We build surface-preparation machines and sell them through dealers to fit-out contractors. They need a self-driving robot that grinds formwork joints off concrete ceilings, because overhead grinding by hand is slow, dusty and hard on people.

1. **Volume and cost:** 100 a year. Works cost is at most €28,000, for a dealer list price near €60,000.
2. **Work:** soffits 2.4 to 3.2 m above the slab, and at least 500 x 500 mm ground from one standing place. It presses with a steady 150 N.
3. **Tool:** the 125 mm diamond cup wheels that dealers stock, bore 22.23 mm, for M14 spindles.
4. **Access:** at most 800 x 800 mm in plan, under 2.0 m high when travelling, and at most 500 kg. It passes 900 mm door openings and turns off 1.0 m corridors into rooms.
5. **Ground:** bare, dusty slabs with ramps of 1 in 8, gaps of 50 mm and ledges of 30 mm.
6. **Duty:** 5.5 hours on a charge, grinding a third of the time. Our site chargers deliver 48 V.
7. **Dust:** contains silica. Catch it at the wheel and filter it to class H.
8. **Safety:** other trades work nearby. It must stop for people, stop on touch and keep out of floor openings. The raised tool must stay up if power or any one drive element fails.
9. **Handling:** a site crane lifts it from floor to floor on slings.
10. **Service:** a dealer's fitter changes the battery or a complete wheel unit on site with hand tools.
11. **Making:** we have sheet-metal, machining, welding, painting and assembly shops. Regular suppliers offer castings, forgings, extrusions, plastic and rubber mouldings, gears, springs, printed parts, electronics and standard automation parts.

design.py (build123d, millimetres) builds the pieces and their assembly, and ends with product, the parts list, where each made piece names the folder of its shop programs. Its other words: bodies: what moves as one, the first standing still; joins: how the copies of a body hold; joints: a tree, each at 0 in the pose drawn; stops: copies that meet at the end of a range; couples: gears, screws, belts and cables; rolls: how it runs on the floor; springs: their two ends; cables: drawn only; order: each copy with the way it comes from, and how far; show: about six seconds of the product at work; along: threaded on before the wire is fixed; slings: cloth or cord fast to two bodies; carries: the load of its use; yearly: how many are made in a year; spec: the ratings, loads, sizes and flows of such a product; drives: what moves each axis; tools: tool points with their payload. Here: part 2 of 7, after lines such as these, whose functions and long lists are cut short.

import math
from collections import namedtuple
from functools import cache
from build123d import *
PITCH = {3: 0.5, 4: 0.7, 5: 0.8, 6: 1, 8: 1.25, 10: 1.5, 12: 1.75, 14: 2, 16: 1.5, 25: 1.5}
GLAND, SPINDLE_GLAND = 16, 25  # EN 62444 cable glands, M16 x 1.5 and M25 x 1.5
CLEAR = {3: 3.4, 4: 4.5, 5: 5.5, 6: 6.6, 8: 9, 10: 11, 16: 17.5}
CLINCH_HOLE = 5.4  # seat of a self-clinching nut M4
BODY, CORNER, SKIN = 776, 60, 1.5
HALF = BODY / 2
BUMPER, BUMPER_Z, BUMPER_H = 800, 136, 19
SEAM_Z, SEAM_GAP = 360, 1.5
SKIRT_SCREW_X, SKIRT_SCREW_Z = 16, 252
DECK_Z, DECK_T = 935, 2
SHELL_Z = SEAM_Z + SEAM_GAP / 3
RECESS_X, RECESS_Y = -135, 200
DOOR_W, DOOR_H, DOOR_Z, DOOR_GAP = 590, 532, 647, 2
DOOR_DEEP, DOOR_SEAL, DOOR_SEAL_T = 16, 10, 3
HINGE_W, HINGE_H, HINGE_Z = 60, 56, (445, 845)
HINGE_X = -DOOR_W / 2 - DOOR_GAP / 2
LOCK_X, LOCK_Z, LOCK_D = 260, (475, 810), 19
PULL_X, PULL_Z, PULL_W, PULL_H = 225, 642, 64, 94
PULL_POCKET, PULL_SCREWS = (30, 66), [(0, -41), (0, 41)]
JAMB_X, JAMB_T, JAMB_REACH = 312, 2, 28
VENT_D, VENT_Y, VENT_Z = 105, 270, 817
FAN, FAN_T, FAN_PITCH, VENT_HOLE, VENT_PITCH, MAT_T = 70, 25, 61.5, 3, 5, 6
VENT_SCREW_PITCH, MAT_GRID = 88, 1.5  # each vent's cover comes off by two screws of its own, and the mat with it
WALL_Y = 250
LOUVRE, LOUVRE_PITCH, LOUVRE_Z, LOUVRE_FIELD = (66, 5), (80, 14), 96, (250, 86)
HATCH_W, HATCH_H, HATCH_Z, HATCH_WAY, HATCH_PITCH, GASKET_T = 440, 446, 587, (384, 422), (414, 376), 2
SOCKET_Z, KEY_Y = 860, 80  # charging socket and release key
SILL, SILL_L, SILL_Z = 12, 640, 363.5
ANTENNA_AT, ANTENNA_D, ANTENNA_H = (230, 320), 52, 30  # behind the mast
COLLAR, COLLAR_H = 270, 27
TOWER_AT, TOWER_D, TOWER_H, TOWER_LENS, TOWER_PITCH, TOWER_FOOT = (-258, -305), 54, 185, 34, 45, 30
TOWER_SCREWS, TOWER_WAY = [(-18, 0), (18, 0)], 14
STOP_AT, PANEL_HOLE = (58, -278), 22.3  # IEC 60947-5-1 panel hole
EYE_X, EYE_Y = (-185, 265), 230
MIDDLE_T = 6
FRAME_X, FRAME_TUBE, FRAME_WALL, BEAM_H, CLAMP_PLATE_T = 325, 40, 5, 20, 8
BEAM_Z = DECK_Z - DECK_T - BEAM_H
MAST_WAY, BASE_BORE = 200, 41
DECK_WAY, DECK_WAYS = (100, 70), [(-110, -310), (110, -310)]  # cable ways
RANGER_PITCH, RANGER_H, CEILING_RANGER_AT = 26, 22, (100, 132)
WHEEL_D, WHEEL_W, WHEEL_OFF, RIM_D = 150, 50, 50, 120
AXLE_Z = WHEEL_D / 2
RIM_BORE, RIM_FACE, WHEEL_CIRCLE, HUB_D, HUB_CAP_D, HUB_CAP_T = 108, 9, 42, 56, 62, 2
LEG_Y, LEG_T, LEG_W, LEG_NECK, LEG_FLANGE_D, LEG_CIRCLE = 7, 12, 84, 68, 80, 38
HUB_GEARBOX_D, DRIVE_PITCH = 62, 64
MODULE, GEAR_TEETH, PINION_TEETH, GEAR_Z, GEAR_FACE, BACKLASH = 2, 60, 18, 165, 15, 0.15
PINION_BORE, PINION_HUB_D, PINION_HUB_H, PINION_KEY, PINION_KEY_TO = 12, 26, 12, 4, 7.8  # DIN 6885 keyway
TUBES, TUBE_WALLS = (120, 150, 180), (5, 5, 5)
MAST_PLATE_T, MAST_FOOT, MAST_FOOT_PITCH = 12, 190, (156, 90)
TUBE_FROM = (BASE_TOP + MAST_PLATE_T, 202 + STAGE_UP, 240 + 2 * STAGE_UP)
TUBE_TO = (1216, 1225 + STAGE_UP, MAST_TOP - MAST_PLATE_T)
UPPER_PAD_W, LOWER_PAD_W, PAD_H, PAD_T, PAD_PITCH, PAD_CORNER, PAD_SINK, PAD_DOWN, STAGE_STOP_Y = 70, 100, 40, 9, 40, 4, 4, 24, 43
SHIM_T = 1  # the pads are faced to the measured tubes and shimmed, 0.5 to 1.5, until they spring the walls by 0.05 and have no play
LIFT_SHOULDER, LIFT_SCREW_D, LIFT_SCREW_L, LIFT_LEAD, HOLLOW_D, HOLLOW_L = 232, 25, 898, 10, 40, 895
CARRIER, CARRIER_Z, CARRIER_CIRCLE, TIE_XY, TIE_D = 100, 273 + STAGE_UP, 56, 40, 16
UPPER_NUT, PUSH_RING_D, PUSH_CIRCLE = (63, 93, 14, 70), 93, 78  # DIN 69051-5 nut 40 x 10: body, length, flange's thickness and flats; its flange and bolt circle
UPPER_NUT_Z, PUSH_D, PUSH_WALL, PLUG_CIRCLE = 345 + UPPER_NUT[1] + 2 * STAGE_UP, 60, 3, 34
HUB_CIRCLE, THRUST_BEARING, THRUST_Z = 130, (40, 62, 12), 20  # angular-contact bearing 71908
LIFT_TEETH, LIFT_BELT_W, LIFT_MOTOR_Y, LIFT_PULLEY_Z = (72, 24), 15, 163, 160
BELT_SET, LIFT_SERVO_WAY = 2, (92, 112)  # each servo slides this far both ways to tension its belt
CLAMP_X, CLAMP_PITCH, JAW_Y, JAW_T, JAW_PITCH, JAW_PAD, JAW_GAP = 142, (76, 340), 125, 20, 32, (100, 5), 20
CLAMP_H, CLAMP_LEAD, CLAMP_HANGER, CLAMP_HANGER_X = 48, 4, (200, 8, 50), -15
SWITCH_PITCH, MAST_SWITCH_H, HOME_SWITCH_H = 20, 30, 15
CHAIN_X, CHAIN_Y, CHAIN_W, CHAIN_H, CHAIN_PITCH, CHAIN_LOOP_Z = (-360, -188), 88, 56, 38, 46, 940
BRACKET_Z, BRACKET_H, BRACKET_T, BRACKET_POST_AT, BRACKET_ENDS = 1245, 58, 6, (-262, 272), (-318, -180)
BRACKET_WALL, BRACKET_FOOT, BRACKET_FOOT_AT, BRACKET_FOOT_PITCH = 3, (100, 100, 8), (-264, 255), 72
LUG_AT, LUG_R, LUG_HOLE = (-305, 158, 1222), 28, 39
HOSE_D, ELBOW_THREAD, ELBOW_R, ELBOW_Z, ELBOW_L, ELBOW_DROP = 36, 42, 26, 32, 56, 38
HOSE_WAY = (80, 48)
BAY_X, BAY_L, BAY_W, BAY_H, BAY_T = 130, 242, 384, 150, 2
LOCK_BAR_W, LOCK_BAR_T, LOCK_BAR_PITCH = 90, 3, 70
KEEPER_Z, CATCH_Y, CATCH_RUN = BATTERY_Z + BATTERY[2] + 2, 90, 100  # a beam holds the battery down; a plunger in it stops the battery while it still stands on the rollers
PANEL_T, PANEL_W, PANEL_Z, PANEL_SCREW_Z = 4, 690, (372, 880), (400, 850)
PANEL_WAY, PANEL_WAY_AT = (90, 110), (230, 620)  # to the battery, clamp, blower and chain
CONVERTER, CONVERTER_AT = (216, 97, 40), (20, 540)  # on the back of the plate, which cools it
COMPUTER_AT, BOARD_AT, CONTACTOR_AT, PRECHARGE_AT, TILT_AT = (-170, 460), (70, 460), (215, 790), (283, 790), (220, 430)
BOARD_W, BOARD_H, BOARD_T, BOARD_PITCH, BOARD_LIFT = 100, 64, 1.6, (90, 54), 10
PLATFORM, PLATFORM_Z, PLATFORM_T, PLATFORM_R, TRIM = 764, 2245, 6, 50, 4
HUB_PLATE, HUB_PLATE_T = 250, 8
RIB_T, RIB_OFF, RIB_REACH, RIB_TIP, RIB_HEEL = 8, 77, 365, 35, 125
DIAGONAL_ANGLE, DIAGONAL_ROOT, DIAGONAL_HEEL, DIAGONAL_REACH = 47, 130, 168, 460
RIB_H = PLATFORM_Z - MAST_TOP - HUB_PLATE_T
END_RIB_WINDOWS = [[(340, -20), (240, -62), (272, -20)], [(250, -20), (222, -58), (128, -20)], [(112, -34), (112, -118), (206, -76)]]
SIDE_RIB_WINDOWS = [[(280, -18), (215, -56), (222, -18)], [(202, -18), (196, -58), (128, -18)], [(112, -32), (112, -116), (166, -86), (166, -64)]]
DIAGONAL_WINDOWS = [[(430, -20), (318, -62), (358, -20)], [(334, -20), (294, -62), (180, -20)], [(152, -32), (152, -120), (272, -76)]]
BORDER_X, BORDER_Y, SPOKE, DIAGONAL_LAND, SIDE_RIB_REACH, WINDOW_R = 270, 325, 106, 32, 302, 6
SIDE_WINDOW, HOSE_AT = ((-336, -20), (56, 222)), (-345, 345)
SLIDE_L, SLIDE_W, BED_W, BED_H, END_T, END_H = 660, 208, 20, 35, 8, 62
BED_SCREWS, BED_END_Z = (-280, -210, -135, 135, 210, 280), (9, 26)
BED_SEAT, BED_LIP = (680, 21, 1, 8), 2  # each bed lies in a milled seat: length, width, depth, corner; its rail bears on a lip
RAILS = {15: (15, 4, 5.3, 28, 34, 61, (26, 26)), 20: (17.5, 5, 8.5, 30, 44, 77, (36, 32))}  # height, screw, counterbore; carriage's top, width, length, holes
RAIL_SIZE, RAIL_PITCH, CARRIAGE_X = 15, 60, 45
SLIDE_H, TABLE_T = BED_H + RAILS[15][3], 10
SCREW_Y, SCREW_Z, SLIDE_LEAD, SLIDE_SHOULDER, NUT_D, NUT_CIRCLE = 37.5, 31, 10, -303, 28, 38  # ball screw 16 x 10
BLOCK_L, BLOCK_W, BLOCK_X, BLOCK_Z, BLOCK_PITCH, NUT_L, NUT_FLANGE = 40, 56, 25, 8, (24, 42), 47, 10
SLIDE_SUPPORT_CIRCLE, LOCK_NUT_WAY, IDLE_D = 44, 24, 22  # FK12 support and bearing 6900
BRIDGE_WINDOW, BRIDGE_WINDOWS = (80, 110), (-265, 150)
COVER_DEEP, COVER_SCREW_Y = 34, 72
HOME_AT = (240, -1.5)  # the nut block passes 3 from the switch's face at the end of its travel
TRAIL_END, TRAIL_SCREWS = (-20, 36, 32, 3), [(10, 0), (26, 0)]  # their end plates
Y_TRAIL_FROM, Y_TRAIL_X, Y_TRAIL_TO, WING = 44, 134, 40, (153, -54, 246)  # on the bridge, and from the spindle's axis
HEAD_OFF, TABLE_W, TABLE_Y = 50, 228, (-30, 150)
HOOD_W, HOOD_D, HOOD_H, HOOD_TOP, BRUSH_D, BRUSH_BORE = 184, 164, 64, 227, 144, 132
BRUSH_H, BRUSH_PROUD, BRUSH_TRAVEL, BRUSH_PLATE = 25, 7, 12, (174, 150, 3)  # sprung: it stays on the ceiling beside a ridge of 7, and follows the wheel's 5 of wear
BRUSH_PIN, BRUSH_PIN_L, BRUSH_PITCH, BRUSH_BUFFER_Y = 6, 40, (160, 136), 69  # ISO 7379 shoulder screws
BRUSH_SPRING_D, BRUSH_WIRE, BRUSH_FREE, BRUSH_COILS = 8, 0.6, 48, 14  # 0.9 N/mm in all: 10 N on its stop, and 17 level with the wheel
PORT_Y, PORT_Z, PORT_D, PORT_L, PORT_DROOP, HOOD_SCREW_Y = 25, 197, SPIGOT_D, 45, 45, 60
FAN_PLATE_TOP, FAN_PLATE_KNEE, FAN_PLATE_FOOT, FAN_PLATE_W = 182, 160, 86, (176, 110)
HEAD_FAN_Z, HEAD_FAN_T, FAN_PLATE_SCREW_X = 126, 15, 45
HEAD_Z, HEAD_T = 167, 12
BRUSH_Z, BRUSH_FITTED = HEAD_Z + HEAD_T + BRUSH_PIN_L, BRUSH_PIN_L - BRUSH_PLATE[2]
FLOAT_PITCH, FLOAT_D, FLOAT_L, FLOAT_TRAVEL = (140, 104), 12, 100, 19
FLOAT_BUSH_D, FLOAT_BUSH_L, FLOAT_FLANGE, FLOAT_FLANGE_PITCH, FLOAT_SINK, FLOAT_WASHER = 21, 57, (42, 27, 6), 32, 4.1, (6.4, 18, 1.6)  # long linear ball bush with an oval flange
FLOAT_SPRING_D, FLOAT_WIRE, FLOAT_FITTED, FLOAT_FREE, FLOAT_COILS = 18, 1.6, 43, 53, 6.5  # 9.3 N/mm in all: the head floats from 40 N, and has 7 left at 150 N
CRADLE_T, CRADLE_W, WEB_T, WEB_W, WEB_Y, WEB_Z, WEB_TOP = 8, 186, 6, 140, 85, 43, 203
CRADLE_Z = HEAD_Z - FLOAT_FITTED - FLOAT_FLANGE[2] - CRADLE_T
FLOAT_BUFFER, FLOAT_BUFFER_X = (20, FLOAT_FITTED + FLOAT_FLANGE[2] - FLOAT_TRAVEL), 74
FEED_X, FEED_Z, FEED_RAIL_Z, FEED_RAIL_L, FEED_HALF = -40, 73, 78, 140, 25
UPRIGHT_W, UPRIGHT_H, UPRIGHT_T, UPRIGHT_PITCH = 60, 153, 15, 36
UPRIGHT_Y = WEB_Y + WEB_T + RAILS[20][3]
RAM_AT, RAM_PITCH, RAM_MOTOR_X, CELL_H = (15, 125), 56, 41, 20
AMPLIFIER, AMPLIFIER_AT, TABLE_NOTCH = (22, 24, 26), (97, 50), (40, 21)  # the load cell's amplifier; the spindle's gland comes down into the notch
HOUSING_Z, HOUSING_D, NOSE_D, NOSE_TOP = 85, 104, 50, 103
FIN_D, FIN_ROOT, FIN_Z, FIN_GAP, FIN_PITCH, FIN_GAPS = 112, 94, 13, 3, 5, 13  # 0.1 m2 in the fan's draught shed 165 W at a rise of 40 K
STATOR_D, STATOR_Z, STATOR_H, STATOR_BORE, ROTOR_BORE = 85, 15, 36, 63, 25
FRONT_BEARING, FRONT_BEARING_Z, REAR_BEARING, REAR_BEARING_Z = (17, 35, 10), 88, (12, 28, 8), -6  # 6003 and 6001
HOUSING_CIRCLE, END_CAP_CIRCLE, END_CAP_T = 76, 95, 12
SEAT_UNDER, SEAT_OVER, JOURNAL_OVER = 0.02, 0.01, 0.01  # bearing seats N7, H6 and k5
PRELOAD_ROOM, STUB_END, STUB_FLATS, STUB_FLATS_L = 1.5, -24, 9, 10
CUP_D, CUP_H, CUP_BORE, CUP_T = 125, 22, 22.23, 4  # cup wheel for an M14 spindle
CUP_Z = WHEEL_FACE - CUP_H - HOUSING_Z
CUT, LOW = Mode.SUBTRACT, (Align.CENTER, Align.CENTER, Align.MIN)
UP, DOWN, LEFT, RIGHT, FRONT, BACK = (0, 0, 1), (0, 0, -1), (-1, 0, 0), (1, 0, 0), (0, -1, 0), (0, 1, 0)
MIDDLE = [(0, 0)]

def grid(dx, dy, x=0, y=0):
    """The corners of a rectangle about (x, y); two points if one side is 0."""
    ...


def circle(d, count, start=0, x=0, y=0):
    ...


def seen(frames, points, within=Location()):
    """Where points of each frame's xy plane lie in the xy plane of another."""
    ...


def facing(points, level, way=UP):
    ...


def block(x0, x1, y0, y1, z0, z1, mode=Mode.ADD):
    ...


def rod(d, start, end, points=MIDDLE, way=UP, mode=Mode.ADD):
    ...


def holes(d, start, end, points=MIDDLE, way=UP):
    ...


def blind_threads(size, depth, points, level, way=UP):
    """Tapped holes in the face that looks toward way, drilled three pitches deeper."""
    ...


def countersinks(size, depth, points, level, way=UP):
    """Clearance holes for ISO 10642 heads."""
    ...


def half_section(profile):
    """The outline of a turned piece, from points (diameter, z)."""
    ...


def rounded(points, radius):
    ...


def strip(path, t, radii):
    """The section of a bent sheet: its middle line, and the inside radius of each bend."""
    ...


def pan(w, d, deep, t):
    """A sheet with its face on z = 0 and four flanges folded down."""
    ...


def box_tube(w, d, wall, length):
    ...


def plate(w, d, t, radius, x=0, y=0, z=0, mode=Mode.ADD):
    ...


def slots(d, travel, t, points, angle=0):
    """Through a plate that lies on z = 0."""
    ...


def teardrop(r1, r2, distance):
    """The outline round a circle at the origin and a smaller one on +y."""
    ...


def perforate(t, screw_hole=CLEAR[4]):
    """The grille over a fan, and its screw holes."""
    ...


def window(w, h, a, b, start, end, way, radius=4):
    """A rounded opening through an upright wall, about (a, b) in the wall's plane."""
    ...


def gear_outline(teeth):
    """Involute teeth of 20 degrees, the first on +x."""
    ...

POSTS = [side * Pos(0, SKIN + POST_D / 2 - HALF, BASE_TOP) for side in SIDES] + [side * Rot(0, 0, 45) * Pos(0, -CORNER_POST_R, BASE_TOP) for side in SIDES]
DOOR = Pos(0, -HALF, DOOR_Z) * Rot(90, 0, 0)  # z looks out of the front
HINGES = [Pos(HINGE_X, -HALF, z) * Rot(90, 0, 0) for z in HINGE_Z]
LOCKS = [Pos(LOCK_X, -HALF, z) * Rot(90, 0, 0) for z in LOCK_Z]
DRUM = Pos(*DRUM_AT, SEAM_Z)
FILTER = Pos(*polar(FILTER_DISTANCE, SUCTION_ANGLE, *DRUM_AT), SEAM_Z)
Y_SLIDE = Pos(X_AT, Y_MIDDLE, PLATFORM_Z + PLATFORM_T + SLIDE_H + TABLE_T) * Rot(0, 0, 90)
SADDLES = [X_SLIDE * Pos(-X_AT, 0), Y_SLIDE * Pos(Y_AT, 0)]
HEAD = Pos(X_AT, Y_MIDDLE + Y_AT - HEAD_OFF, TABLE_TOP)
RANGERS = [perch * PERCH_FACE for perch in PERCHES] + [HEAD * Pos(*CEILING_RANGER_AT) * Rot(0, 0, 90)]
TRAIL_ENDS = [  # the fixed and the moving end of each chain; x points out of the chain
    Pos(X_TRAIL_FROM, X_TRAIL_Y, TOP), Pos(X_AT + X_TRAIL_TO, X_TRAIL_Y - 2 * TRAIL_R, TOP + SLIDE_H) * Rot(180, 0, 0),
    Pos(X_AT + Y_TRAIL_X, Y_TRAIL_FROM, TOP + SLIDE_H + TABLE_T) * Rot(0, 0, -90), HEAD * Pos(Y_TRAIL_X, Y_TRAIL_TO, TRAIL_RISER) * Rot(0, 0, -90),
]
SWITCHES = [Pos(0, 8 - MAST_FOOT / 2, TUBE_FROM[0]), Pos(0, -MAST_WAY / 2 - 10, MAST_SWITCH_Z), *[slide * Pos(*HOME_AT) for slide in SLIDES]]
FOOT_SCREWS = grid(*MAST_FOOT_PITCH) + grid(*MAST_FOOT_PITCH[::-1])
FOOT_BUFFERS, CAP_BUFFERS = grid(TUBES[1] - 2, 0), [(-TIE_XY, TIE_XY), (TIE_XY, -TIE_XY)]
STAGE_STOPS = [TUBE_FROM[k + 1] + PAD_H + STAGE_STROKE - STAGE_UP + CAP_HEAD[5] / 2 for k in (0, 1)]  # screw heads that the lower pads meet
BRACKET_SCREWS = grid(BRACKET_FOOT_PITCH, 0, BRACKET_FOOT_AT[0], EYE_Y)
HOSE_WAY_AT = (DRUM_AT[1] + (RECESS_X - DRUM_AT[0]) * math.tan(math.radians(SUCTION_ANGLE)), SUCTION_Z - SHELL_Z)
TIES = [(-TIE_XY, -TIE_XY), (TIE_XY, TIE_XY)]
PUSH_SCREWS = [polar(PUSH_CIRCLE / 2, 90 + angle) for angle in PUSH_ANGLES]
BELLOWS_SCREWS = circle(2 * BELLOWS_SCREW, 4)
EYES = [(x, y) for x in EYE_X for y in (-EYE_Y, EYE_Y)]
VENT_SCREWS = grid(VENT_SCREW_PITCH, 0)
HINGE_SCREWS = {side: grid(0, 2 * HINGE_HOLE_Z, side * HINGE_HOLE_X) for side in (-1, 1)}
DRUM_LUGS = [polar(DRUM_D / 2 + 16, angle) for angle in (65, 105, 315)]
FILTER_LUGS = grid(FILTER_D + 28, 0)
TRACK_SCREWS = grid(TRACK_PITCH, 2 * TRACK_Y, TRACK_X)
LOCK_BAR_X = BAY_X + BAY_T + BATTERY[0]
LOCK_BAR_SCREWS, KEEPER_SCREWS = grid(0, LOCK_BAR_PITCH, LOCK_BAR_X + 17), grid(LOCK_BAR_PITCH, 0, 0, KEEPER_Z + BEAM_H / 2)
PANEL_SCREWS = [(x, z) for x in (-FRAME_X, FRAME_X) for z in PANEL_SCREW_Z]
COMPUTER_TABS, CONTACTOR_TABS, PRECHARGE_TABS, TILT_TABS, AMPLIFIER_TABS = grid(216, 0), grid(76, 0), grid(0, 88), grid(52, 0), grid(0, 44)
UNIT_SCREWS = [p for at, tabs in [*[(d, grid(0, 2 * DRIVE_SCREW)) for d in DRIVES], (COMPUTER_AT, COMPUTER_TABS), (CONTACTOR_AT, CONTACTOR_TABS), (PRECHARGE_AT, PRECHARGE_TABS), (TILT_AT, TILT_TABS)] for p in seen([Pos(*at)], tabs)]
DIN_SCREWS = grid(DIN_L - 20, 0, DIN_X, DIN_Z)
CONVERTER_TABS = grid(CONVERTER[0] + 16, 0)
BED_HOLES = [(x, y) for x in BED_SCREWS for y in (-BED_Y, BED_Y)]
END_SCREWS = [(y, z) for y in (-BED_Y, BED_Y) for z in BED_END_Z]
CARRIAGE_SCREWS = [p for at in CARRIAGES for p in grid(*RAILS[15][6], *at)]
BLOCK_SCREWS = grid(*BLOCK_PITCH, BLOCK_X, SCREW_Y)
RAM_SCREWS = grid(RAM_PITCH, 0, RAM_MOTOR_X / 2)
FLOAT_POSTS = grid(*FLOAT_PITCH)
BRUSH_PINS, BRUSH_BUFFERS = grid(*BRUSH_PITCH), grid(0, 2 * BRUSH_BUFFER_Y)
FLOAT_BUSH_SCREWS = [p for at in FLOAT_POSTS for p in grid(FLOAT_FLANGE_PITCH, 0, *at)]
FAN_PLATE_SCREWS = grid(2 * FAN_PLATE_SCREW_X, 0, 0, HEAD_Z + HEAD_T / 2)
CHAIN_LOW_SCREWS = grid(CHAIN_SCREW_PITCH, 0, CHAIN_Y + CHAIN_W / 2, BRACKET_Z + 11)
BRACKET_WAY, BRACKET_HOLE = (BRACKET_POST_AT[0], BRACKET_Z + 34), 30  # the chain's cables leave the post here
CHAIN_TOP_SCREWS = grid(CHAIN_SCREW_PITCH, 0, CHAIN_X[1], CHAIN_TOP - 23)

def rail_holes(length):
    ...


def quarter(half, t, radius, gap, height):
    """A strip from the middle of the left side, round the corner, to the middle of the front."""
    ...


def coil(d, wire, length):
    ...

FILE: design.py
PINION_L = GEAR_FACE + PINION_HUB_H


@cache
def make_steering_pinion():
    with BuildPart() as part:
        extrude(gear_outline(PINION_TEETH), amount=GEAR_FACE, dir=UP)
        rod(PINION_HUB_D, GEAR_FACE, PINION_L)
        holes(PINION_BORE, 0, PINION_L)
        block(0, PINION_KEY_TO, -PINION_KEY / 2, PINION_KEY / 2, 0, PINION_L, CUT)
        holes(5, 0, PINION_HUB_D / 2, [(0, GEAR_FACE + PINION_HUB_H / 2)], BACK)
    return part.part


@cache
def make_leg_flange():
    with BuildPart() as part:
        rod(LEG_FLANGE_D, 0, LEG_T)
        holes(12, 0, LEG_T)
        holes(6, 0, LEG_T, circle(LEG_CIRCLE, 4, 45))
    return part.part


@cache
def make_wheel_leg():
    x, top = LEG_W / 2, GEAR_Z - LEG_T - AXLE_Z
    with BuildPart() as part:
        with BuildSketch() as outline:
            Polygon((-x, -x), (x, -x), (x, x), (LEG_NECK / 2, top), (-LEG_NECK / 2, top), (-x, x), align=None)
            fillet(outline.vertices().group_by(Axis.Y)[0], 12)
        extrude(amount=LEG_T)
        holes(HUB_GEARBOX_D + 0.3, 0, LEG_T)
        holes(6, 0, LEG_T, grid(DRIVE_PITCH, DRIVE_PITCH))
    return part.part


RIM_PROFILE = [(0, WHEEL_W - HUB_CAP_T), (HUB_CAP_D, WHEEL_W - HUB_CAP_T), (HUB_CAP_D, WHEEL_W), (RIM_D - 2, WHEEL_W), (RIM_D, WHEEL_W - 1), (RIM_D, 1), (RIM_D - 2, 0), (RIM_BORE, 0), (RIM_BORE, WHEEL_W - RIM_FACE - 2), (HUB_D + 0.1, WHEEL_W - RIM_FACE - 2), (HUB_D + 0.1, WHEEL_W - RIM_FACE), (0, WHEEL_W - RIM_FACE)]
RIM_CENTRE_HOLE = 25


@cache
def make_wheel_rim():
    with BuildPart() as part:
        revolve(half_section(RIM_PROFILE), Axis.Z)
        holes(RIM_CENTRE_HOLE, 0, WHEEL_W)
        countersinks(6, RIM_FACE, circle(WHEEL_CIRCLE, 4, 45), WHEEL_W - HUB_CAP_T)
    return part.part


# Mast


def mast_tube(stage):
    length, half, wall = TUBE_TO[stage] - TUBE_FROM[stage], TUBES[stage] / 2, TUBE_WALLS[stage]
    with BuildPart() as part:
        box_tube(TUBES[stage], TUBES[stage], wall, length)
        for way in (LEFT, RIGHT, FRONT, BACK):
            if stage < 2:
                with Locations(*facing(grid(PAD_PITCH, 0, 0, length - PAD_DOWN), sum(way) * half, way)):
                    holes(5, -wall, 0)
            if stage > 0:  # flush, since the jaws close here
                countersinks(4, wall, grid(PAD_PITCH, 0, 0, PAD_H / 2), sum(way) * half, way)
        if stage < 2:
            holes(5, -half, half, [(STAGE_STOP_Y, STAGE_STOPS[stage] - TUBE_FROM[stage])], RIGHT)
    return part.part


@cache
def make_fixed_tube():
    return mast_tube(0)


@cache
def make_middle_tube():
    return mast_tube(1)


@cache
def make_top_tube():
    return mast_tube(2)


@cache
def make_mast_foot():
    with BuildPart() as part:
        plate(MAST_FOOT, MAST_FOOT, MAST_PLATE_T, 10)
        plate(CARRIER + 4, CARRIER + 4, MAST_PLATE_T, 4, mode=CUT)
        holes(CLEAR[10], 0, MAST_PLATE_T, FOOT_SCREWS)
        holes(6, 0, MAST_PLATE_T, FOOT_BUFFERS)
        holes(3, 0, MAST_PLATE_T, seen(SWITCHES[:1], grid(SWITCH_PITCH, 0)))
    return part.part


@cache
def make_middle_cap():
    with BuildPart() as part:
        plate(TUBES[1] - 4, TUBES[1] - 4, MAST_PLATE_T, 5)
        holes(PUSH_D + 6, 0, MAST_PLATE_T)
        holes(6, 0, MAST_PLATE_T, CAP_BUFFERS)
        holes(CLEAR[8], 0, MAST_PLATE_T, TIES)
    return part.part


@cache
def make_top_cap():
    with BuildPart() as part:
        plate(TUBES[2] - 4, TUBES[2] - 4, MAST_PLATE_T, 5)
        holes(CLEAR[6], 0, MAST_PLATE_T, circle(PLUG_CIRCLE, 4))
        holes(10, 0, MAST_PLATE_T, circle(HUB_CIRCLE, 8, 22.5))
    return part.part


@cache
def make_upper_pad():
    with BuildPart() as part:
        plate(UPPER_PAD_W, PAD_H, PAD_T, PAD_CORNER)
        with Locations(*facing(grid(PAD_PITCH, 0), PAD_T)):
            CounterBoreHole(CLEAR[5] / 2, 5, PAD_SINK)
    return part.part


@cache
def make_lower_pad():
    with BuildPart() as part:
        plate(LOWER_PAD_W, PAD_H, PAD_T, PAD_CORNER)
        holes(4, 0, PAD_T, grid(PAD_PITCH, 0))
    return part.part


def shim(width, screw_size):
    with BuildPart() as part:
        plate(width, PAD_H, SHIM_T, PAD_CORNER)
        holes(CLEAR[screw_size], 0, SHIM_T, grid(PAD_PITCH, 0))
    return part.part


@cache
def make_upper_shim():
    return shim(UPPER_PAD_W, 5)


@cache
def make_lower_shim():
    return shim(LOWER_PAD_W, 4)


@cache
def make_nut_carrier():
    with BuildPart() as part:
        plate(CARRIER, CARRIER, MAST_PLATE_T, 8)
        holes(HOLLOW_D + 0.5, 0, MAST_PLATE_T)
        holes(CLEAR[6], 0, MAST_PLATE_T, circle(CARRIER_CIRCLE, 4))
        holes(CLEAR[8], 0, MAST_PLATE_T, TIES)
    return part.part


TIE_L = TUBE_TO[1] - CARRIER_Z - MAST_PLATE_T
PUSH_L = TUBE_TO[2] - UPPER_NUT_Z - 2 * MAST_PLATE_T


@cache
def make_tie_rod():
    with BuildPart() as part:
        rod(TIE_D, 0, TIE_L)
        blind_threads(8, 18, MIDDLE, 0, DOWN)
        blind_threads(8, 18, MIDDLE, TIE_L)
    return part.part


@cache
def make_push_tube():
    with BuildPart() as part:
        rod(PUSH_D, 0, PUSH_L)
        holes(PUSH_D - 2 * PUSH_WALL, 0, PUSH_L)
    return part.part


@cache
def make_push_ring():
    with BuildPart() as part:
        rod(PUSH_RING_D, 0, MAST_PLATE_T)
        holes(PUSH_D - 2 * PUSH_WALL, 0, MAST_PLATE_T)
        holes(8, 0, MAST_PLATE_T, PUSH_SCREWS)
    return part.part


@cache
def make_push_plug():
    with BuildPart() as part:
        rod(PUSH_D - 2, 0, MAST_PLATE_T)
        holes(6, 0, MAST_PLATE_T, circle(PLUG_CIRCLE, 4))
    return part.part


JAW_FACE = TUBES[1] / 2 + JAW_GAP + JAW_PAD[1] - JAW_Y


@cache
def make_clamp_jaw():
    tip = -CLAMP_X - JAW_PAD[0] / 2 - 5
    with BuildPart() as part:
        extrude(rounded([(tip, JAW_FACE), (25, JAW_FACE), (25, 25), (-40, 25), (tip, 0)], 4), amount=JAW_T)
        for level, way in ((0, DOWN), (JAW_T, UP)):  # the front jaw is the rear one turned over
            countersinks(6, JAW_T, grid(JAW_PITCH, JAW_PITCH), level, way)
    return part.part


@cache
def make_jaw_pad():
    with BuildPart() as part:
        plate(JAW_PAD[0], JAW_T, JAW_PAD[1], 2)
    return part.part


# Upper frame, battery bay and electrical plate


@cache
def make_middle_deck():
    with BuildPart() as part:
        plate(BODY - 4, BODY - 4, MIDDLE_T, CORNER - 2)
        plate(MAST_WAY, MAST_WAY, MIDDLE_T, 8, mode=CUT)
        plate(*LIFT_SERVO_WAY, MIDDLE_T, 8, 0, LIFT_MOTOR_Y - 11, mode=CUT)  # the lift's servo comes up here, and out by the rear hatch
        for x, y in DECK_WAYS:
            plate(*DECK_WAY, MIDDLE_T, 15, x, y, mode=CUT)
        holes(CLEAR[8], 0, MIDDLE_T, seen(POSTS, MIDDLE))
        holes(6, 0, MIDDLE_T, TRACK_SCREWS + LOCK_BAR_SCREWS + seen([FILTER], FILTER_LUGS))
        holes(8, 0, MIDDLE_T, seen([DRUM], DRUM_LUGS))
    return part.part


@cache
def make_frame_post():
    with BuildPart() as part:
        box_tube(FRAME_TUBE, FRAME_TUBE, FRAME_WALL, BEAM_Z - SEAM_Z)
        holes(5, -FRAME_TUBE / 2, FRAME_WALL - FRAME_TUBE / 2, [(0, z - SEAM_Z) for z in PANEL_SCREW_Z], BACK)
    return part.part


@cache
def make_frame_beam():
    with BuildPart() as part:
        Box(2 * FRAME_X + FRAME_TUBE, FRAME_TUBE, BEAM_H, align=LOW)
        holes(16, 0, BEAM_H, [(x, 0) for x in EYE_X])
        holes(8, 0, BEAM_H, [(x, 0) for x, _ in BRACKET_SCREWS])
    return part.part


@cache
def make_clamp_plate():
    left, right = RECESS_X + 8, CLAMP_X + 55
    with BuildPart() as part:
        plate(right - left, 2 * EYE_Y + 20, CLAMP_PLATE_T, 8, (left + right) / 2)
        plate(MAST_WAY, MAST_WAY, CLAMP_PLATE_T, 8, mode=CUT)
        holes(6, 0, CLAMP_PLATE_T, grid(*CLAMP_PITCH, CLAMP_X))
        holes(3, 0, CLAMP_PLATE_T, seen(SWITCHES[1:2], grid(SWITCH_PITCH, 0)))
    return part.part


@cache
def make_clamp_hanger():
    with BuildPart() as part:
        Box(*CLAMP_HANGER, align=LOW)
    return part.part


@cache
def make_battery_keeper():
    with BuildPart() as part:
        Box(FRAME_TUBE, 2 * EYE_Y - FRAME_TUBE, BEAM_H, align=LOW)
        holes(12, 0, BEAM_H, [(0, CATCH_Y)])
        blind_threads(6, 15, seen([Pos(0, -KEEPER_Z)], KEEPER_SCREWS), FRAME_TUBE / 2, RIGHT)
    return part.part


@cache
def make_battery_bay():
    t, y = BAY_T, (BAY_W - BAY_T) / 2
    with BuildPart() as part:
        extrude(Plane.YZ.offset(2 * t) * strip([(-y, BAY_H), (-y, t / 2), (y, t / 2), (y, BAY_H)], t, [t, t]), amount=BAY_L - 2 * t, dir=RIGHT)
        extrude(Plane.XZ * strip([(t / 2, 60), (t / 2, t / 2), (20, t / 2)], t, [t]), amount=BAY_W / 2 - 2 * t, both=True)  # end stop
        holes(CLEAR[6], 0, t, seen([Pos(-BAY_X, 0)], TRACK_SCREWS))
        plate(60, LOCK_BAR_W + 4, t, 3, BAY_L, mode=CUT)  # the lock stands here
    return part.part


@cache
def make_battery_lock():
    t = LOCK_BAR_T
    with BuildPart() as part:  # from the deck up to the keeper
        extrude(Plane.XZ * strip([(t / 2, KEEPER_Z + BEAM_H - SEAM_Z), (t / 2, t / 2), (26.5, t / 2)], t, [t]), amount=LOCK_BAR_W / 2, both=True)
        slots(CLEAR[6], 4, t, seen([Pos(-LOCK_BAR_X, 0)], LOCK_BAR_SCREWS))  # it is pushed up tight against the battery
        holes(CLEAR[6] + 1, 0, t, seen([Pos(0, -SEAM_Z)], KEEPER_SCREWS), RIGHT)
        plate(34, 18, t, 8, 26.5, mode=CUT)  # passes the deck's screw
    return part.part


@cache
def make_mounting_plate():
    with BuildPart() as part:
        plate(PANEL_W, PANEL_Z[1] - PANEL_Z[0], PANEL_T, 6, 0, sum(PANEL_Z) / 2, -PANEL_T)
        holes(CLEAR[5], -PANEL_T, 0, PANEL_SCREWS)
        holes(4, -PANEL_T, 0, UNIT_SCREWS + DIN_SCREWS + seen([Pos(*CONVERTER_AT)], CONVERTER_TABS))
        holes(3, -PANEL_T, 0, grid(*BOARD_PITCH, *BOARD_AT))
        plate(*PANEL_WAY, PANEL_T, 15, *PANEL_WAY_AT, -PANEL_T, CUT)
    return part.part


@cache
def make_output_board():
    with BuildPart() as part:
        plate(BOARD_W, BOARD_H, BOARD_T, 3)
        holes(3.2, 0, BOARD_T, grid(*BOARD_PITCH))
    return part.part


# Covers

SHELL_H = DECK_Z - DECK_T - SHELL_Z


@cache
def make_skirt():
    low = BUMPER_Z + BUMPER_H
    with BuildPart() as part:
        quarter(HALF, SKIN, CORNER, SEAM_GAP / 2, SHELL_Z - SEAM_GAP - low)
        for way in (RIGHT, BACK):
            holes(CLEAR[4], -HALF, SKIN - HALF, [(-SKIRT_SCREW_X, SKIRT_SCREW_Z - low)], way)
    return part.part


def shell(side):
    """Half of the hood's wall, from the recess round two corners; side -1 is the front."""
    m, y = HALF - SKIN / 2, RECESS_Y + SKIN / 2
    path = [(RECESS_X, side * y), (-m, side * y), (-m, side * m), (m, side * m), (m, side * WALL_Y)]
    extrude(strip(path, SKIN, [SKIN, CORNER - SKIN, CORNER - SKIN]), amount=SHELL_H, dir=UP)
    vent = (side * VENT_Y, VENT_Z - SHELL_Z)
    holes(FAN - 3, -HALF, SKIN - HALF, [vent], RIGHT)
    holes(CLEAR[4], -HALF, SKIN - HALF, grid(FAN_PITCH, FAN_PITCH, *vent), RIGHT)
    holes(CLINCH_HOLE, -HALF, SKIN - HALF, grid(0, VENT_SCREW_PITCH, *vent), RIGHT)


@cache
def make_front_shell():
    with BuildPart() as part:
        shell(-1)
        window(DOOR_W + 2 * DOOR_GAP, DOOR_H + 2 * DOOR_GAP, 0, DOOR_Z - SHELL_Z, -HALF, SKIN - HALF, BACK, 2)
        holes(CLINCH_HOLE, -HALF, SKIN - HALF, [p for z in HINGE_Z for p in seen([Pos(HINGE_X, z - SHELL_Z)], HINGE_SCREWS[-1])], BACK)
    return part.part


@cache
def make_rear_shell():
    with BuildPart() as part:
        shell(1)
        window(*HATCH_WAY, 0, HATCH_Z - SHELL_Z, HALF - SKIN, HALF, BACK)
        holes(CLINCH_HOLE, HALF - SKIN, HALF, grid(*HATCH_PITCH, 0, HATCH_Z - SHELL_Z), BACK)
    return part.part


@cache
def make_right_wall():
    with BuildPart() as part:
        block(-WALL_Y, WALL_Y, SHELL_Z - HATCH_Z, SHELL_Z + SHELL_H - HATCH_Z, -SKIN, 0)
        plate(*HATCH_WAY, SKIN, 4, z=-SKIN, mode=CUT)
        holes(CLINCH_HOLE, -SKIN, 0, grid(*HATCH_PITCH))
        holes(PANEL_HOLE, -SKIN, 0, [(y, SOCKET_Z - HATCH_Z) for y in (0, KEY_Y)])
    return part.part


@cache
def make_recess_wall():
    with BuildPart() as part:
        block(-RECESS_Y - SKIN, RECESS_Y + SKIN, 0, SHELL_H, 0, SKIN)
        plate(*HOSE_WAY, SKIN, 15, *HOSE_WAY_AT, mode=CUT)
    return part.part


@cache
def make_sill():
    with BuildPart() as part:  # stiffens the strip of sheet under the door and under each hatch
        block(-SILL_L / 2, SILL_L / 2, 0, SILL, 0, SILL)
    return part.part

@cache
def make_deck():
    with BuildPart() as part:
        plate(BODY, BODY, DECK_T, CORNER)
        block(-HALF, RECESS_X, -RECESS_Y, RECESS_Y, 0, DECK_T, CUT)
        plate(COLLAR - 20, COLLAR - 20, DECK_T, 6, mode=CUT)
        holes(CLEAR[16], 0, DECK_T, EYES)
        holes(PANEL_HOLE, 0, DECK_T, [STOP_AT, ANTENNA_AT])
        holes(TOWER_WAY, 0, DECK_T, [TOWER_AT])
        holes(BRACKET_HOLE + 6, 0, DECK_T, [BRACKET_POST_AT])
        holes(CLEAR[8], 0, DECK_T, BRACKET_SCREWS)
        holes(CLEAR[4], 0, DECK_T, seen([Pos(*TOWER_AT)], TOWER_SCREWS))
    return part.part


@cache
def make_bellows_collar():
    with BuildPart() as part:
        pan(COLLAR, COLLAR, COLLAR_H, DECK_T)
        plate(MAST_WAY, MAST_WAY, DECK_T, 8, z=-DECK_T, mode=CUT)
        holes(CLEAR[4], -DECK_T, 0, BELLOWS_SCREWS)
    return part.part


@cache
def make_door():
    with BuildPart() as part:
        pan(DOOR_W, DOOR_H, DOOR_DEEP, SKIN)
        holes(LOCK_D + 0.2, -SKIN, 0, seen(LOCKS, MIDDLE, DOOR))
        holes(CLINCH_HOLE, -SKIN, 0, seen(HINGES, HINGE_SCREWS[1], DOOR))
        plate(PULL_POCKET[0] + 5, PULL_POCKET[1] + 5, SKIN, 5, PULL_X, PULL_Z - DOOR_Z, -SKIN, CUT)
        holes(CLEAR[3], -SKIN, 0, seen([Pos(PULL_X, PULL_Z - DOOR_Z)], PULL_SCREWS))
    return part.part


@cache
def make_door_jamb():
    y = DOOR_DEEP - SKIN + JAMB_T / 2
    with BuildPart() as part:  # the door shuts against its front, and the cams turn in behind it
        extrude(strip([(0, 0), (0, y), (-JAMB_REACH, y)], JAMB_T, [JAMB_T]), amount=DECK_Z - DECK_T - SILL_Z - SILL, dir=UP)
    return part.part


@cache
def make_hatch():
    with BuildPart() as part:
        plate(HATCH_W, HATCH_H, SKIN, 10)
        holes(CLEAR[4], 0, SKIN, grid(*HATCH_PITCH))
        with BuildSketch():
            with Locations((0, LOUVRE_Z)):
                with GridLocations(*LOUVRE_PITCH, 3, 5):
                    SlotOverall(*LOUVRE)
        extrude(amount=SKIN, mode=CUT)
    return part.part


@cache
def make_vent_cover():
    with BuildPart() as part:
        rod(VENT_D, 0, SKIN)
        perforate(SKIN, 8.5)  # it passes over the heads of the fan's screws
        holes(CLEAR[4], 0, SKIN, VENT_SCREWS)
    return part.part


@cache
def make_bracket_foot():
    with BuildPart() as part:  # screwed through the deck onto the frame's beam
        plate(*BRACKET_FOOT, 8, *BRACKET_FOOT_AT)
        holes(BRACKET_HOLE, 0, BRACKET_FOOT[2], [BRACKET_POST_AT])
        holes(CLEAR[8], 0, BRACKET_FOOT[2], BRACKET_SCREWS)
    return part.part


BRACKET_POST_Z = DECK_Z + BRACKET_FOOT[2]


@cache
def make_bracket_post():
    with BuildPart() as part:
        box_tube(FRAME_TUBE, FRAME_TUBE, BRACKET_WALL, BRACKET_Z + BRACKET_H - BRACKET_POST_Z)
        holes(BRACKET_HOLE, -FRAME_TUBE / 2, BRACKET_WALL - FRAME_TUBE / 2, [(0, BRACKET_WAY[1] - BRACKET_POST_Z)], BACK)
    return part.part


BRACKET_X = CHAIN_X[0] - CHAIN_H / 2 - BRACKET_T


@cache
def make_chain_bracket():
    x, near, far = BRACKET_X + BRACKET_T / 2, CHAIN_Y - BRACKET_T - 2, BRACKET_POST_AT[1] - (FRAME_TUBE + BRACKET_T) / 2
    with BuildPart() as part:
        extrude(strip([(BRACKET_ENDS[0], near), (x, near), (x, far - 85), (x + 85, far), (BRACKET_ENDS[1], far)], BRACKET_T, [BRACKET_T] * 3), amount=BRACKET_H, dir=UP)
        holes(BRACKET_HOLE, far - BRACKET_T, far + BRACKET_T, [(BRACKET_WAY[0], BRACKET_WAY[1] - BRACKET_Z)], BACK)
        holes(CLEAR[5], BRACKET_X, BRACKET_X + BRACKET_T, seen([Pos(0, -BRACKET_Z)], CHAIN_LOW_SCREWS), RIGHT)
    return part.part


@cache
def make_hose_lug():
    root = Vector(BRACKET_X + BRACKET_T - LUG_AT[0], BRACKET_Z + 13 - LUG_AT[2])
    with BuildPart() as part:  # drawn about the hose; y is up
        extrude(Rot(0, 0, math.degrees(math.atan2(root.Y, root.X)) - 90) * teardrop(LUG_R, 10, root.length + 10), amount=BRACKET_T, dir=UP)
        block(root.X - LUG_R, root.X, 0, 2 * root.Y, 0, BRACKET_T, CUT)
        holes(LUG_HOLE, 0, BRACKET_T)
    return part.part


# Platform


@cache
def make_hub_plate():
    with BuildPart() as part:
        plate(HUB_PLATE, HUB_PLATE, HUB_PLATE_T, 5)
        holes(PUSH_D, 0, HUB_PLATE_T)
        holes(CLEAR[10], 0, HUB_PLATE_T, circle(HUB_CIRCLE, 8, 22.5))
        holes(CLEAR[4], 0, HUB_PLATE_T, BELLOWS_SCREWS)
    return part.part


@cache
def make_hub_tube():
    with BuildPart() as part:
        box_tube(TUBES[2], TUBES[2], TUBE_WALLS[2], RIB_H)
    return part.part


def rib(root, heel, reach, windows):
    """A truss in the xy plane, its top edge on y = 0."""
    with BuildSketch() as outline:
        Polygon((root, 0), (root, -RIB_H), (heel, -RIB_H), (reach, -RIB_TIP), (reach, 0), align=None)
        for corners in windows:
            add(rounded(corners, 4), mode=CUT)
    extrude(outline.sketch, amount=RIB_T / 2, both=True)


@cache
def make_end_rib():
    with BuildPart() as part:
        rib(TUBES[2] / 2, RIB_HEEL, RIB_REACH, END_RIB_WINDOWS)
    return part.part


@cache
def make_side_rib():
    with BuildPart() as part:
        rib(TUBES[2] / 2, RIB_HEEL, SIDE_RIB_REACH, SIDE_RIB_WINDOWS)
        holes(CLEAR[5], -RIB_T / 2, RIB_T / 2, [(-x, z - PLATFORM_Z) for x, z in CHAIN_TOP_SCREWS])
    return part.part


@cache
def make_diagonal_rib():
    with BuildPart() as part:
        rib(DIAGONAL_ROOT, DIAGONAL_HEEL, DIAGONAL_REACH, DIAGONAL_WINDOWS)
    return part.part


BED_SEATS = grid(0, SLIDE_W - 2 * BED_W + BED_SEAT[1])


def bed_seats(top):
    """Both are milled in one set-up; the beds bear on their inner walls."""
    length, width, depth, corner = BED_SEAT
    for x, y in BED_SEATS:
        plate(length, width, depth, corner, x, y, top - depth, CUT)


@cache
def make_platform_plate():
    slope = math.tan(math.radians(DIAGONAL_ANGLE))
    with BuildPart() as part:
        with BuildSketch():
            RectangleRounded(PLATFORM, PLATFORM, PLATFORM_R)
            for i, j in grid(2, 2):  # a window on each side of each diagonal
                end = [(SPOKE, BORDER_Y), (SPOKE, SPOKE * slope + DIAGONAL_LAND), ((BORDER_Y - DIAGONAL_LAND) / slope, BORDER_Y)]
                side = [(BORDER_X, SPOKE), (BORDER_X, BORDER_X * slope - DIAGONAL_LAND), ((SPOKE + DIAGONAL_LAND) / slope, SPOKE)]
                for corners in (end, side):
                    add(rounded([(i * x, j * y) for x, y in corners][:: int(i * j)], WINDOW_R), mode=CUT)
            with Locations(*grid(0, BORDER_Y + SPOKE + 10)):
                RectangleRounded(SPOKE, BORDER_Y - SPOKE - 10, WINDOW_R, mode=CUT)
            with Locations(SIDE_WINDOW[0]):
                RectangleRounded(*SIDE_WINDOW[1], WINDOW_R, mode=CUT)
            RectangleRounded(HUB_CIRCLE + 20, HUB_CIRCLE + 20, 20, mode=CUT)  # reaches the mast's bolts
        extrude(amount=PLATFORM_T, dir=UP)
        holes(ELBOW_THREAD + 1, 0, PLATFORM_T, [HOSE_AT])
        countersinks(6, PLATFORM_T, BED_HOLES, 0, DOWN)
        holes(3, 0, PLATFORM_T, seen(SWITCHES[2:3], grid(SWITCH_PITCH, 0)))
        holes(4, 0, PLATFORM_T, seen(TRAIL_ENDS[:1], TRAIL_SCREWS))
        bed_seats(PLATFORM_T)
    return part.part


# Slides


@cache
def make_rail_bed():
    with BuildPart() as part:
        block(-SLIDE_L / 2, SLIDE_L / 2, -BED_W / 2, BED_W / 2, -BED_SEAT[2], BED_H)
        block(-SLIDE_L / 2, SLIDE_L / 2, RAIL_SIZE / 2, BED_W / 2, BED_H, BED_H + BED_LIP)
        blind_threads(4, 9, rail_holes(SLIDE_L), BED_H)
        blind_threads(6, 17, [(x, 0) for x in BED_SCREWS], -BED_SEAT[2], DOWN)
        for way in (LEFT, RIGHT):
            blind_threads(5, 14, [(0, z) for z in BED_END_Z], way[0] * SLIDE_L / 2, way)
    return part.part


def end_plate():
    """Drawn in the xy plane: x across the slide, y up."""
    plate(SLIDE_W, END_H, END_T, 2, 0, END_H / 2)
    holes(CLEAR[5], 0, END_T, END_SCREWS)


@cache
def make_drive_plate():
    with BuildPart() as part:
        end_plate()
        holes(LOCK_NUT_WAY, 0, END_T, [(SCREW_Y, SCREW_Z)])
        slots(50.3, 2 * BELT_SET, END_T, [(-SCREW_Y, SCREW_Z)])  # pilot of a 60 mm servo flange
        holes(4, 0, END_T, circle(SLIDE_SUPPORT_CIRCLE, 4, 45, SCREW_Y, SCREW_Z) + grid(2 * COVER_SCREW_Y, 0, 0, SCREW_Z))
        slots(5.8, 2 * BELT_SET, END_T, circle(70, 4, 45, -SCREW_Y, SCREW_Z))
    return part.part


@cache
def make_idle_plate():
    with BuildPart() as part:
        end_plate()
        holes(IDLE_D + 0.03, 0, END_T, [(SCREW_Y, SCREW_Z)])  # the bearing floats in it
        holes(20, 0, END_T, [(-SCREW_Y, SCREW_Z)])  # cable way
    return part.part


@cache
def make_nut_block():
    with BuildPart() as part:  # drawn about the screw, which runs along z; y is up
        block(-BLOCK_W / 2, BLOCK_W / 2, BLOCK_Z - SCREW_Z, SLIDE_H - SCREW_Z, 0, BLOCK_L)
        holes(NUT_D + 0.05, 0, BLOCK_L)
        blind_threads(5, 13, circle(NUT_CIRCLE, 4, 45), 0, DOWN)
        blind_threads(5, 13, grid(*BLOCK_PITCH[::-1], 0, BLOCK_L / 2), SLIDE_H - SCREW_Z, BACK)
    return part.part


@cache
def make_belt_cover():
    with BuildPart() as part:
        pan(SLIDE_W, END_H, COVER_DEEP, SKIN)
        holes(CLEAR[4], -SKIN, 0, grid(2 * COVER_SCREW_Y, 0, 0, SCREW_Z - END_H / 2))
    return part.part


def saddle_holes(saddle, within):
    holes(CLEAR[4], -TABLE_T, 0, seen([saddle], CARRIAGE_SCREWS, within))
    holes(CLEAR[5], -TABLE_T, 0, seen([saddle], BLOCK_SCREWS, within))


@cache
def make_bridge():
    with BuildPart() as part:
        plate(SLIDE_L, SLIDE_W, TABLE_T, 2, z=-TABLE_T)
        plate(WING[2] - WING[1], WING[0], TABLE_T, 6, (WING[1] + WING[2]) / 2, -WING[0] / 2, -TABLE_T)  # carries the chain
        bed_seats(0)
        holes(4, -TABLE_T, 0, seen(TRAIL_ENDS[1:3], TRAIL_SCREWS, Y_SLIDE))
        saddle_holes(SADDLES[0], Y_SLIDE)
        countersinks(6, TABLE_T, BED_HOLES, -TABLE_T, DOWN)
        holes(3, -TABLE_T, 0, grid(SWITCH_PITCH, 0, *HOME_AT))
        for x in BRIDGE_WINDOWS:
            plate(*BRIDGE_WINDOW, TABLE_T, 12, x, 0, -TABLE_T, CUT)
    return part.part


# Head

UPRIGHT_SCREWS = grid(UPRIGHT_PITCH, 0, FEED_X, UPRIGHT_Y + UPRIGHT_T / 2)


@cache
def make_head_table():
    with BuildPart() as part:
        plate(TABLE_W, TABLE_Y[1] - TABLE_Y[0], TABLE_T, 6, 0, sum(TABLE_Y) / 2, -TABLE_T)
        plate(WING[0], 40, TABLE_T, 6, WING[0] / 2, Y_TRAIL_TO - 18, -TABLE_T)
        saddle_holes(SADDLES[1], HEAD)
        countersinks(8, TABLE_T, UPRIGHT_SCREWS, -TABLE_T, DOWN)
        countersinks(5, TABLE_T, seen([Pos(*RAM_AT)], RAM_SCREWS), -TABLE_T, DOWN)
        holes(4, -TABLE_T, 0, seen(RANGERS[-1:], grid(RANGER_PITCH, 0), HEAD) + seen(TRAIL_ENDS[3:], TRAIL_SCREWS, HEAD) + seen([Pos(*AMPLIFIER_AT)], AMPLIFIER_TABS))
        plate(TABLE_NOTCH[0], 2 * TABLE_NOTCH[1], TABLE_T, 6, 0, TABLE_Y[0], -TABLE_T, CUT)
    return part.part


@cache
def make_feed_upright():
    with BuildPart() as part:
        Box(UPRIGHT_W, UPRIGHT_T, UPRIGHT_H, align=LOW)
        holes(5, -UPRIGHT_T / 2, UPRIGHT_T / 2, [(0, FEED_RAIL_Z + z) for z, _ in rail_holes(FEED_RAIL_L)], BACK)
        blind_threads(8, 18, grid(UPRIGHT_PITCH, 0), 0, DOWN)
    return part.part


FEED_SCREWS = grid(*RAILS[20][6][::-1], FEED_X, FEED_Z)


@cache
def make_feed_web():
    t, arm = WEB_T, 25
    with BuildPart() as part:
        section = strip([(t / 2, WEB_Z), (t / 2, WEB_TOP - t / 2), (RAM_AT[1] - WEB_Y + 18, WEB_TOP - t / 2)], t, [t])
        extrude(Plane.YZ.offset(RAM_AT[0]) * section, amount=arm, both=True)
        block(-WEB_W / 2, WEB_W / 2, 0, t, WEB_Z, CRADLE_Z + 22)
        holes(CLEAR[5], 0, t, FEED_SCREWS, BACK)
        holes(CLEAR[6], WEB_TOP - t, WEB_TOP, [(RAM_AT[0], RAM_AT[1] - WEB_Y)])
    return part.part


@cache
def make_feed_cradle():
    front = FLOAT_PITCH[1] / 2 + 18
    with BuildPart() as part:  # a fork round the motor, open toward its fan
        plate(CRADLE_W, WEB_Y + front, CRADLE_T, 10, 0, (WEB_Y - front) / 2)
        holes(FIN_D + 4, 0, CRADLE_T)
        block(-FAN / 2 - 3, FAN / 2 + 3, -front, 0, 0, CRADLE_T, CUT)
        holes(FLOAT_BUSH_D + 0.02, 0, CRADLE_T, FLOAT_POSTS)
        holes(4, 0, CRADLE_T, FLOAT_BUSH_SCREWS)
        holes(6, 0, CRADLE_T, grid(2 * FLOAT_BUFFER_X, 0))
    return part.part


@cache
def make_float_spring():
    return coil(FLOAT_SPRING_D, FLOAT_WIRE, FLOAT_FITTED)


HEAD_W, HEAD_D = HOOD_W - 2 * SKIN, HOOD_D - 2 * SKIN - 0.4


@cache
def make_head_plate():
    with BuildPart() as part:
        plate(HEAD_W, HEAD_D, HEAD_T, 3)
        holes(NOSE_D + 0.3, 0, HEAD_T)
        holes(CLEAR[5], 0, HEAD_T, circle(HOUSING_CIRCLE, 4))
        holes(CLEAR[6], 0, HEAD_T, FLOAT_POSTS)  # the posts line up in their bushes before they are tightened
        holes(5, 0, HEAD_T, BRUSH_PINS)
        holes(6, 0, HEAD_T, BRUSH_BUFFERS)
        blind_threads(4, 10, seen([Pos(0, -HEAD_Z)], FAN_PLATE_SCREWS), -HEAD_D / 2, FRONT)
        for way in (LEFT, RIGHT):
            blind_threads(4, 10, grid(2 * HOOD_SCREW_Y, 0, 0, HEAD_T / 2), way[0] * HEAD_W / 2, way)
    return part.part


@cache
def make_dust_hood():
    with BuildPart() as part:
        pan(HOOD_W, HOOD_D, HOOD_H, SKIN)
        for i, j in grid(2, 2):  # the flanges meet corner to corner, and are welded shut with the port
            x, y = HOOD_W / 2 - SKIN, HOOD_D / 2 - SKIN
            for across, along in (((x, x + SKIN), (y - SKIN, y - 0.2)), ((x - SKIN, x - 0.2), (y, y + SKIN))):
                block(*sorted(i * c for c in across), *sorted(j * c for c in along), -HOOD_H, -3 * SKIN)
        holes(BRUSH_D + 1, -SKIN, 0)
        holes(PORT_D - 3, -HOOD_W / 2, SKIN - HOOD_W / 2, [(PORT_Y, PORT_Z - HOOD_TOP)], RIGHT)
        holes(CLEAR[4], -HOOD_W / 2, HOOD_W / 2, grid(2 * HOOD_SCREW_Y, 0, 0, HEAD_Z + HEAD_T / 2 - HOOD_TOP), RIGHT)
        holes(CLEAR[4], -HOOD_D / 2, SKIN - HOOD_D / 2, seen([Pos(0, -HOOD_TOP)], FAN_PLATE_SCREWS), BACK)
    return part.part


@cache
def make_brush_plate():
    w, d, t = BRUSH_PLATE
    with BuildPart() as part:  # loose on its pins, so that the brush can lean with the ceiling
        plate(w, d, t, 7, z=-t)
        holes(BRUSH_BORE, -t, 0)
        holes(BRUSH_PIN + 0.5, -t, 0, BRUSH_PINS)
    return part.part


@cache
def make_brush_spring():
    return coil(BRUSH_SPRING_D, BRUSH_WIRE, BRUSH_FITTED)


@cache
def make_fan_plate():
    half = [(FAN_PLATE_W[1] / 2, FAN_PLATE_FOOT), (FAN_PLATE_W[0] / 2, FAN_PLATE_KNEE), (FAN_PLATE_W[0] / 2, FAN_PLATE_TOP)]
    with BuildPart() as part:  # drawn about the fan; y is up
        extrude(Pos(0, -HEAD_FAN_Z) * rounded(half + [(-x, z) for x, z in half[::-1]], 4), amount=SKIN, dir=UP)
        perforate(SKIN)
        holes(CLEAR[4], 0, SKIN, seen([Pos(0, -HEAD_FAN_Z)], FAN_PLATE_SCREWS))
    return part.part


@cache
def make_hose_port():
    with BuildPart() as part:
        rod(PORT_D, -PORT_D, PORT_L)
        holes(PORT_D - 3, -PORT_D, PORT_L)
        split(bisect_by=Plane.XY.rotated((0, PORT_DROOP, 0)))
    return part.part


HOUSING_TOP = HEAD_Z - HOUSING_Z
FIN_GROOVES = [FIN_Z + (k + 1) * FIN_PITCH - FIN_GAP for k in range(FIN_GAPS)]
SEAT_TOP, STATOR_TOP = FRONT_BEARING_Z + FRONT_BEARING[2], STATOR_Z + STATOR_H
HOUSING_OUTSIDE = [(HOUSING_D - 1, 0), (HOUSING_D, 0.5), (HOUSING_D, FIN_Z), (FIN_D, FIN_Z), (FIN_D, HOUSING_TOP - 0.5), (FIN_D - 1, HOUSING_TOP), (NOSE_D, HOUSING_TOP), (NOSE_D, NOSE_TOP - 1), (NOSE_D - 2, NOSE_TOP)]
HOUSING_INSIDE = [(STATOR_D + 1, 0), (STATOR_D + 0.04, 0.5), (STATOR_D + 0.04, STATOR_TOP), (STATOR_D - 4, STATOR_TOP), (STATOR_D - 4, STATOR_TOP + 12), (FRONT_BEARING[1] + 2, STATOR_TOP + 12), (FRONT_BEARING[1] + 2, FRONT_BEARING_Z - 2), (FRONT_BEARING[1] + SEAT_OVER, FRONT_BEARING_Z - 1), (FRONT_BEARING[1] + SEAT_OVER, SEAT_TOP + PRELOAD_ROOM), (29, SEAT_TOP + PRELOAD_ROOM), (29, NOSE_TOP)]


@cache
def make_spindle_housing():
    with BuildPart() as part:
        revolve(half_section(HOUSING_OUTSIDE + HOUSING_INSIDE[::-1]), Axis.Z)
        for z in FIN_GROOVES:
            revolve(half_section([(FIN_ROOT, z), (FIN_D, z), (FIN_D, z + FIN_GAP), (FIN_ROOT, z + FIN_GAP)]), Axis.Z, mode=CUT)
        blind_threads(5, 12, circle(HOUSING_CIRCLE, 4), HOUSING_TOP)
        blind_threads(4, 10, circle(END_CAP_CIRCLE, 4, 45), 0, DOWN)
    return part.part


REAR_TOP = REAR_BEARING_Z + REAR_BEARING[2]
END_CAP_OUTSIDE = [(HOUSING_D - 1, -END_CAP_T), (HOUSING_D, 0.5 - END_CAP_T), (HOUSING_D, 0), (STATOR_D - 0.02, 0), (STATOR_D - 0.02, REAR_TOP + 0.5), (STATOR_D - 1, REAR_TOP + 1)]
END_CAP_INSIDE = [(REAR_BEARING[1] + 1, REAR_TOP + 1), (REAR_BEARING[1] - SEAT_UNDER, REAR_TOP + 0.5), (REAR_BEARING[1] - SEAT_UNDER, REAR_BEARING_Z), (22, REAR_BEARING_Z), (22, -END_CAP_T)]
SPINDLE_LEAD_AT, SIGNAL_LEAD_AT = (0, -28.5), (28.5, 0)


@cache
def make_spindle_cap():
    with BuildPart() as part:
        revolve(half_section(END_CAP_OUTSIDE + END_CAP_INSIDE), Axis.Z)
        holes(CLEAR[4], -END_CAP_T, 0, circle(END_CAP_CIRCLE, 4, 45))
        holes(SPINDLE_GLAND - PITCH[SPINDLE_GLAND], -END_CAP_T, REAR_TOP + 1, [SPINDLE_LEAD_AT])
        holes(SPINDLE_GLAND, -END_CAP_T, 10.5 - END_CAP_T, [SPINDLE_LEAD_AT])
        holes(GLAND, -END_CAP_T, REAR_TOP + 1, [SIGNAL_LEAD_AT])
    return part.part


SHAFT_TIP, SHAFT_THREAD = CUP_Z + 16, CUP_Z - 3
CENTRE_D = 3  # centres of 60 degrees, for grinding
CENTRE_DEEP = CENTRE_D / 2 / math.tan(math.radians(30))
JOURNALS = (REAR_BEARING[0] + JOURNAL_OVER, FRONT_BEARING[0] + JOURNAL_OVER)
STUB_D = REAR_BEARING[0] - 1
SHAFT_PROFILE = [(STUB_D, STUB_END), (STUB_D, REAR_BEARING_Z), (JOURNALS[0], REAR_BEARING_Z + 0.5), (JOURNALS[0], REAR_TOP), (16, REAR_TOP), (16, STATOR_Z - 1), (ROTOR_BORE - 1, STATOR_Z - 1), (ROTOR_BORE - 0.04, STATOR_Z - 0.5), (ROTOR_BORE - 0.04, STATOR_TOP), (30, STATOR_TOP), (30, STATOR_TOP + 6), (22, STATOR_TOP + 6), (22, FRONT_BEARING_Z), (JOURNALS[1], FRONT_BEARING_Z), (JOURNALS[1], SHAFT_THREAD - 8.5), (FRONT_BEARING[0] - 1, SHAFT_THREAD - 8), (14, SHAFT_THREAD - 8), (14, SHAFT_TIP - 1.5), (11, SHAFT_TIP)]


@cache
def make_spindle_shaft():
    with BuildPart() as part:
        revolve(half_section([(0, STUB_END + CENTRE_DEEP), (CENTRE_D, STUB_END), *SHAFT_PROFILE, (CENTRE_D, SHAFT_TIP), (0, SHAFT_TIP - CENTRE_DEEP)]), Axis.Z)
        for side in (-1, 1):  # a spanner holds the shaft here while the wheel is changed
            block(-STUB_D, STUB_D, *sorted((side * STUB_FLATS / 2, side * STUB_D)), STUB_END, STUB_END + STUB_FLATS_L, CUT)
    return part.part


RING_OUTSIDE = [(21, SEAT_TOP), (22, SEAT_TOP + 0.5), (22, SEAT_TOP + 1), (28, SEAT_TOP + 1), (28, NOSE_TOP + 0.5), (44, NOSE_TOP + 0.5), (44, CUP_Z), (CUP_BORE - 0.03, CUP_Z), (CUP_BORE - 0.03, CUP_Z + 2.5), (CUP_BORE - 1, CUP_Z + 3)]
RING_BORE = FRONT_BEARING[0] + 0.07


@cache
def make_drive_ring():
    with BuildPart() as part:  # its narrow gaps round the housing's nose are the labyrinth
        revolve(half_section([(RING_BORE, SEAT_TOP), *RING_OUTSIDE, (RING_BORE, CUP_Z + 3)]), Axis.Z)
    return part.part
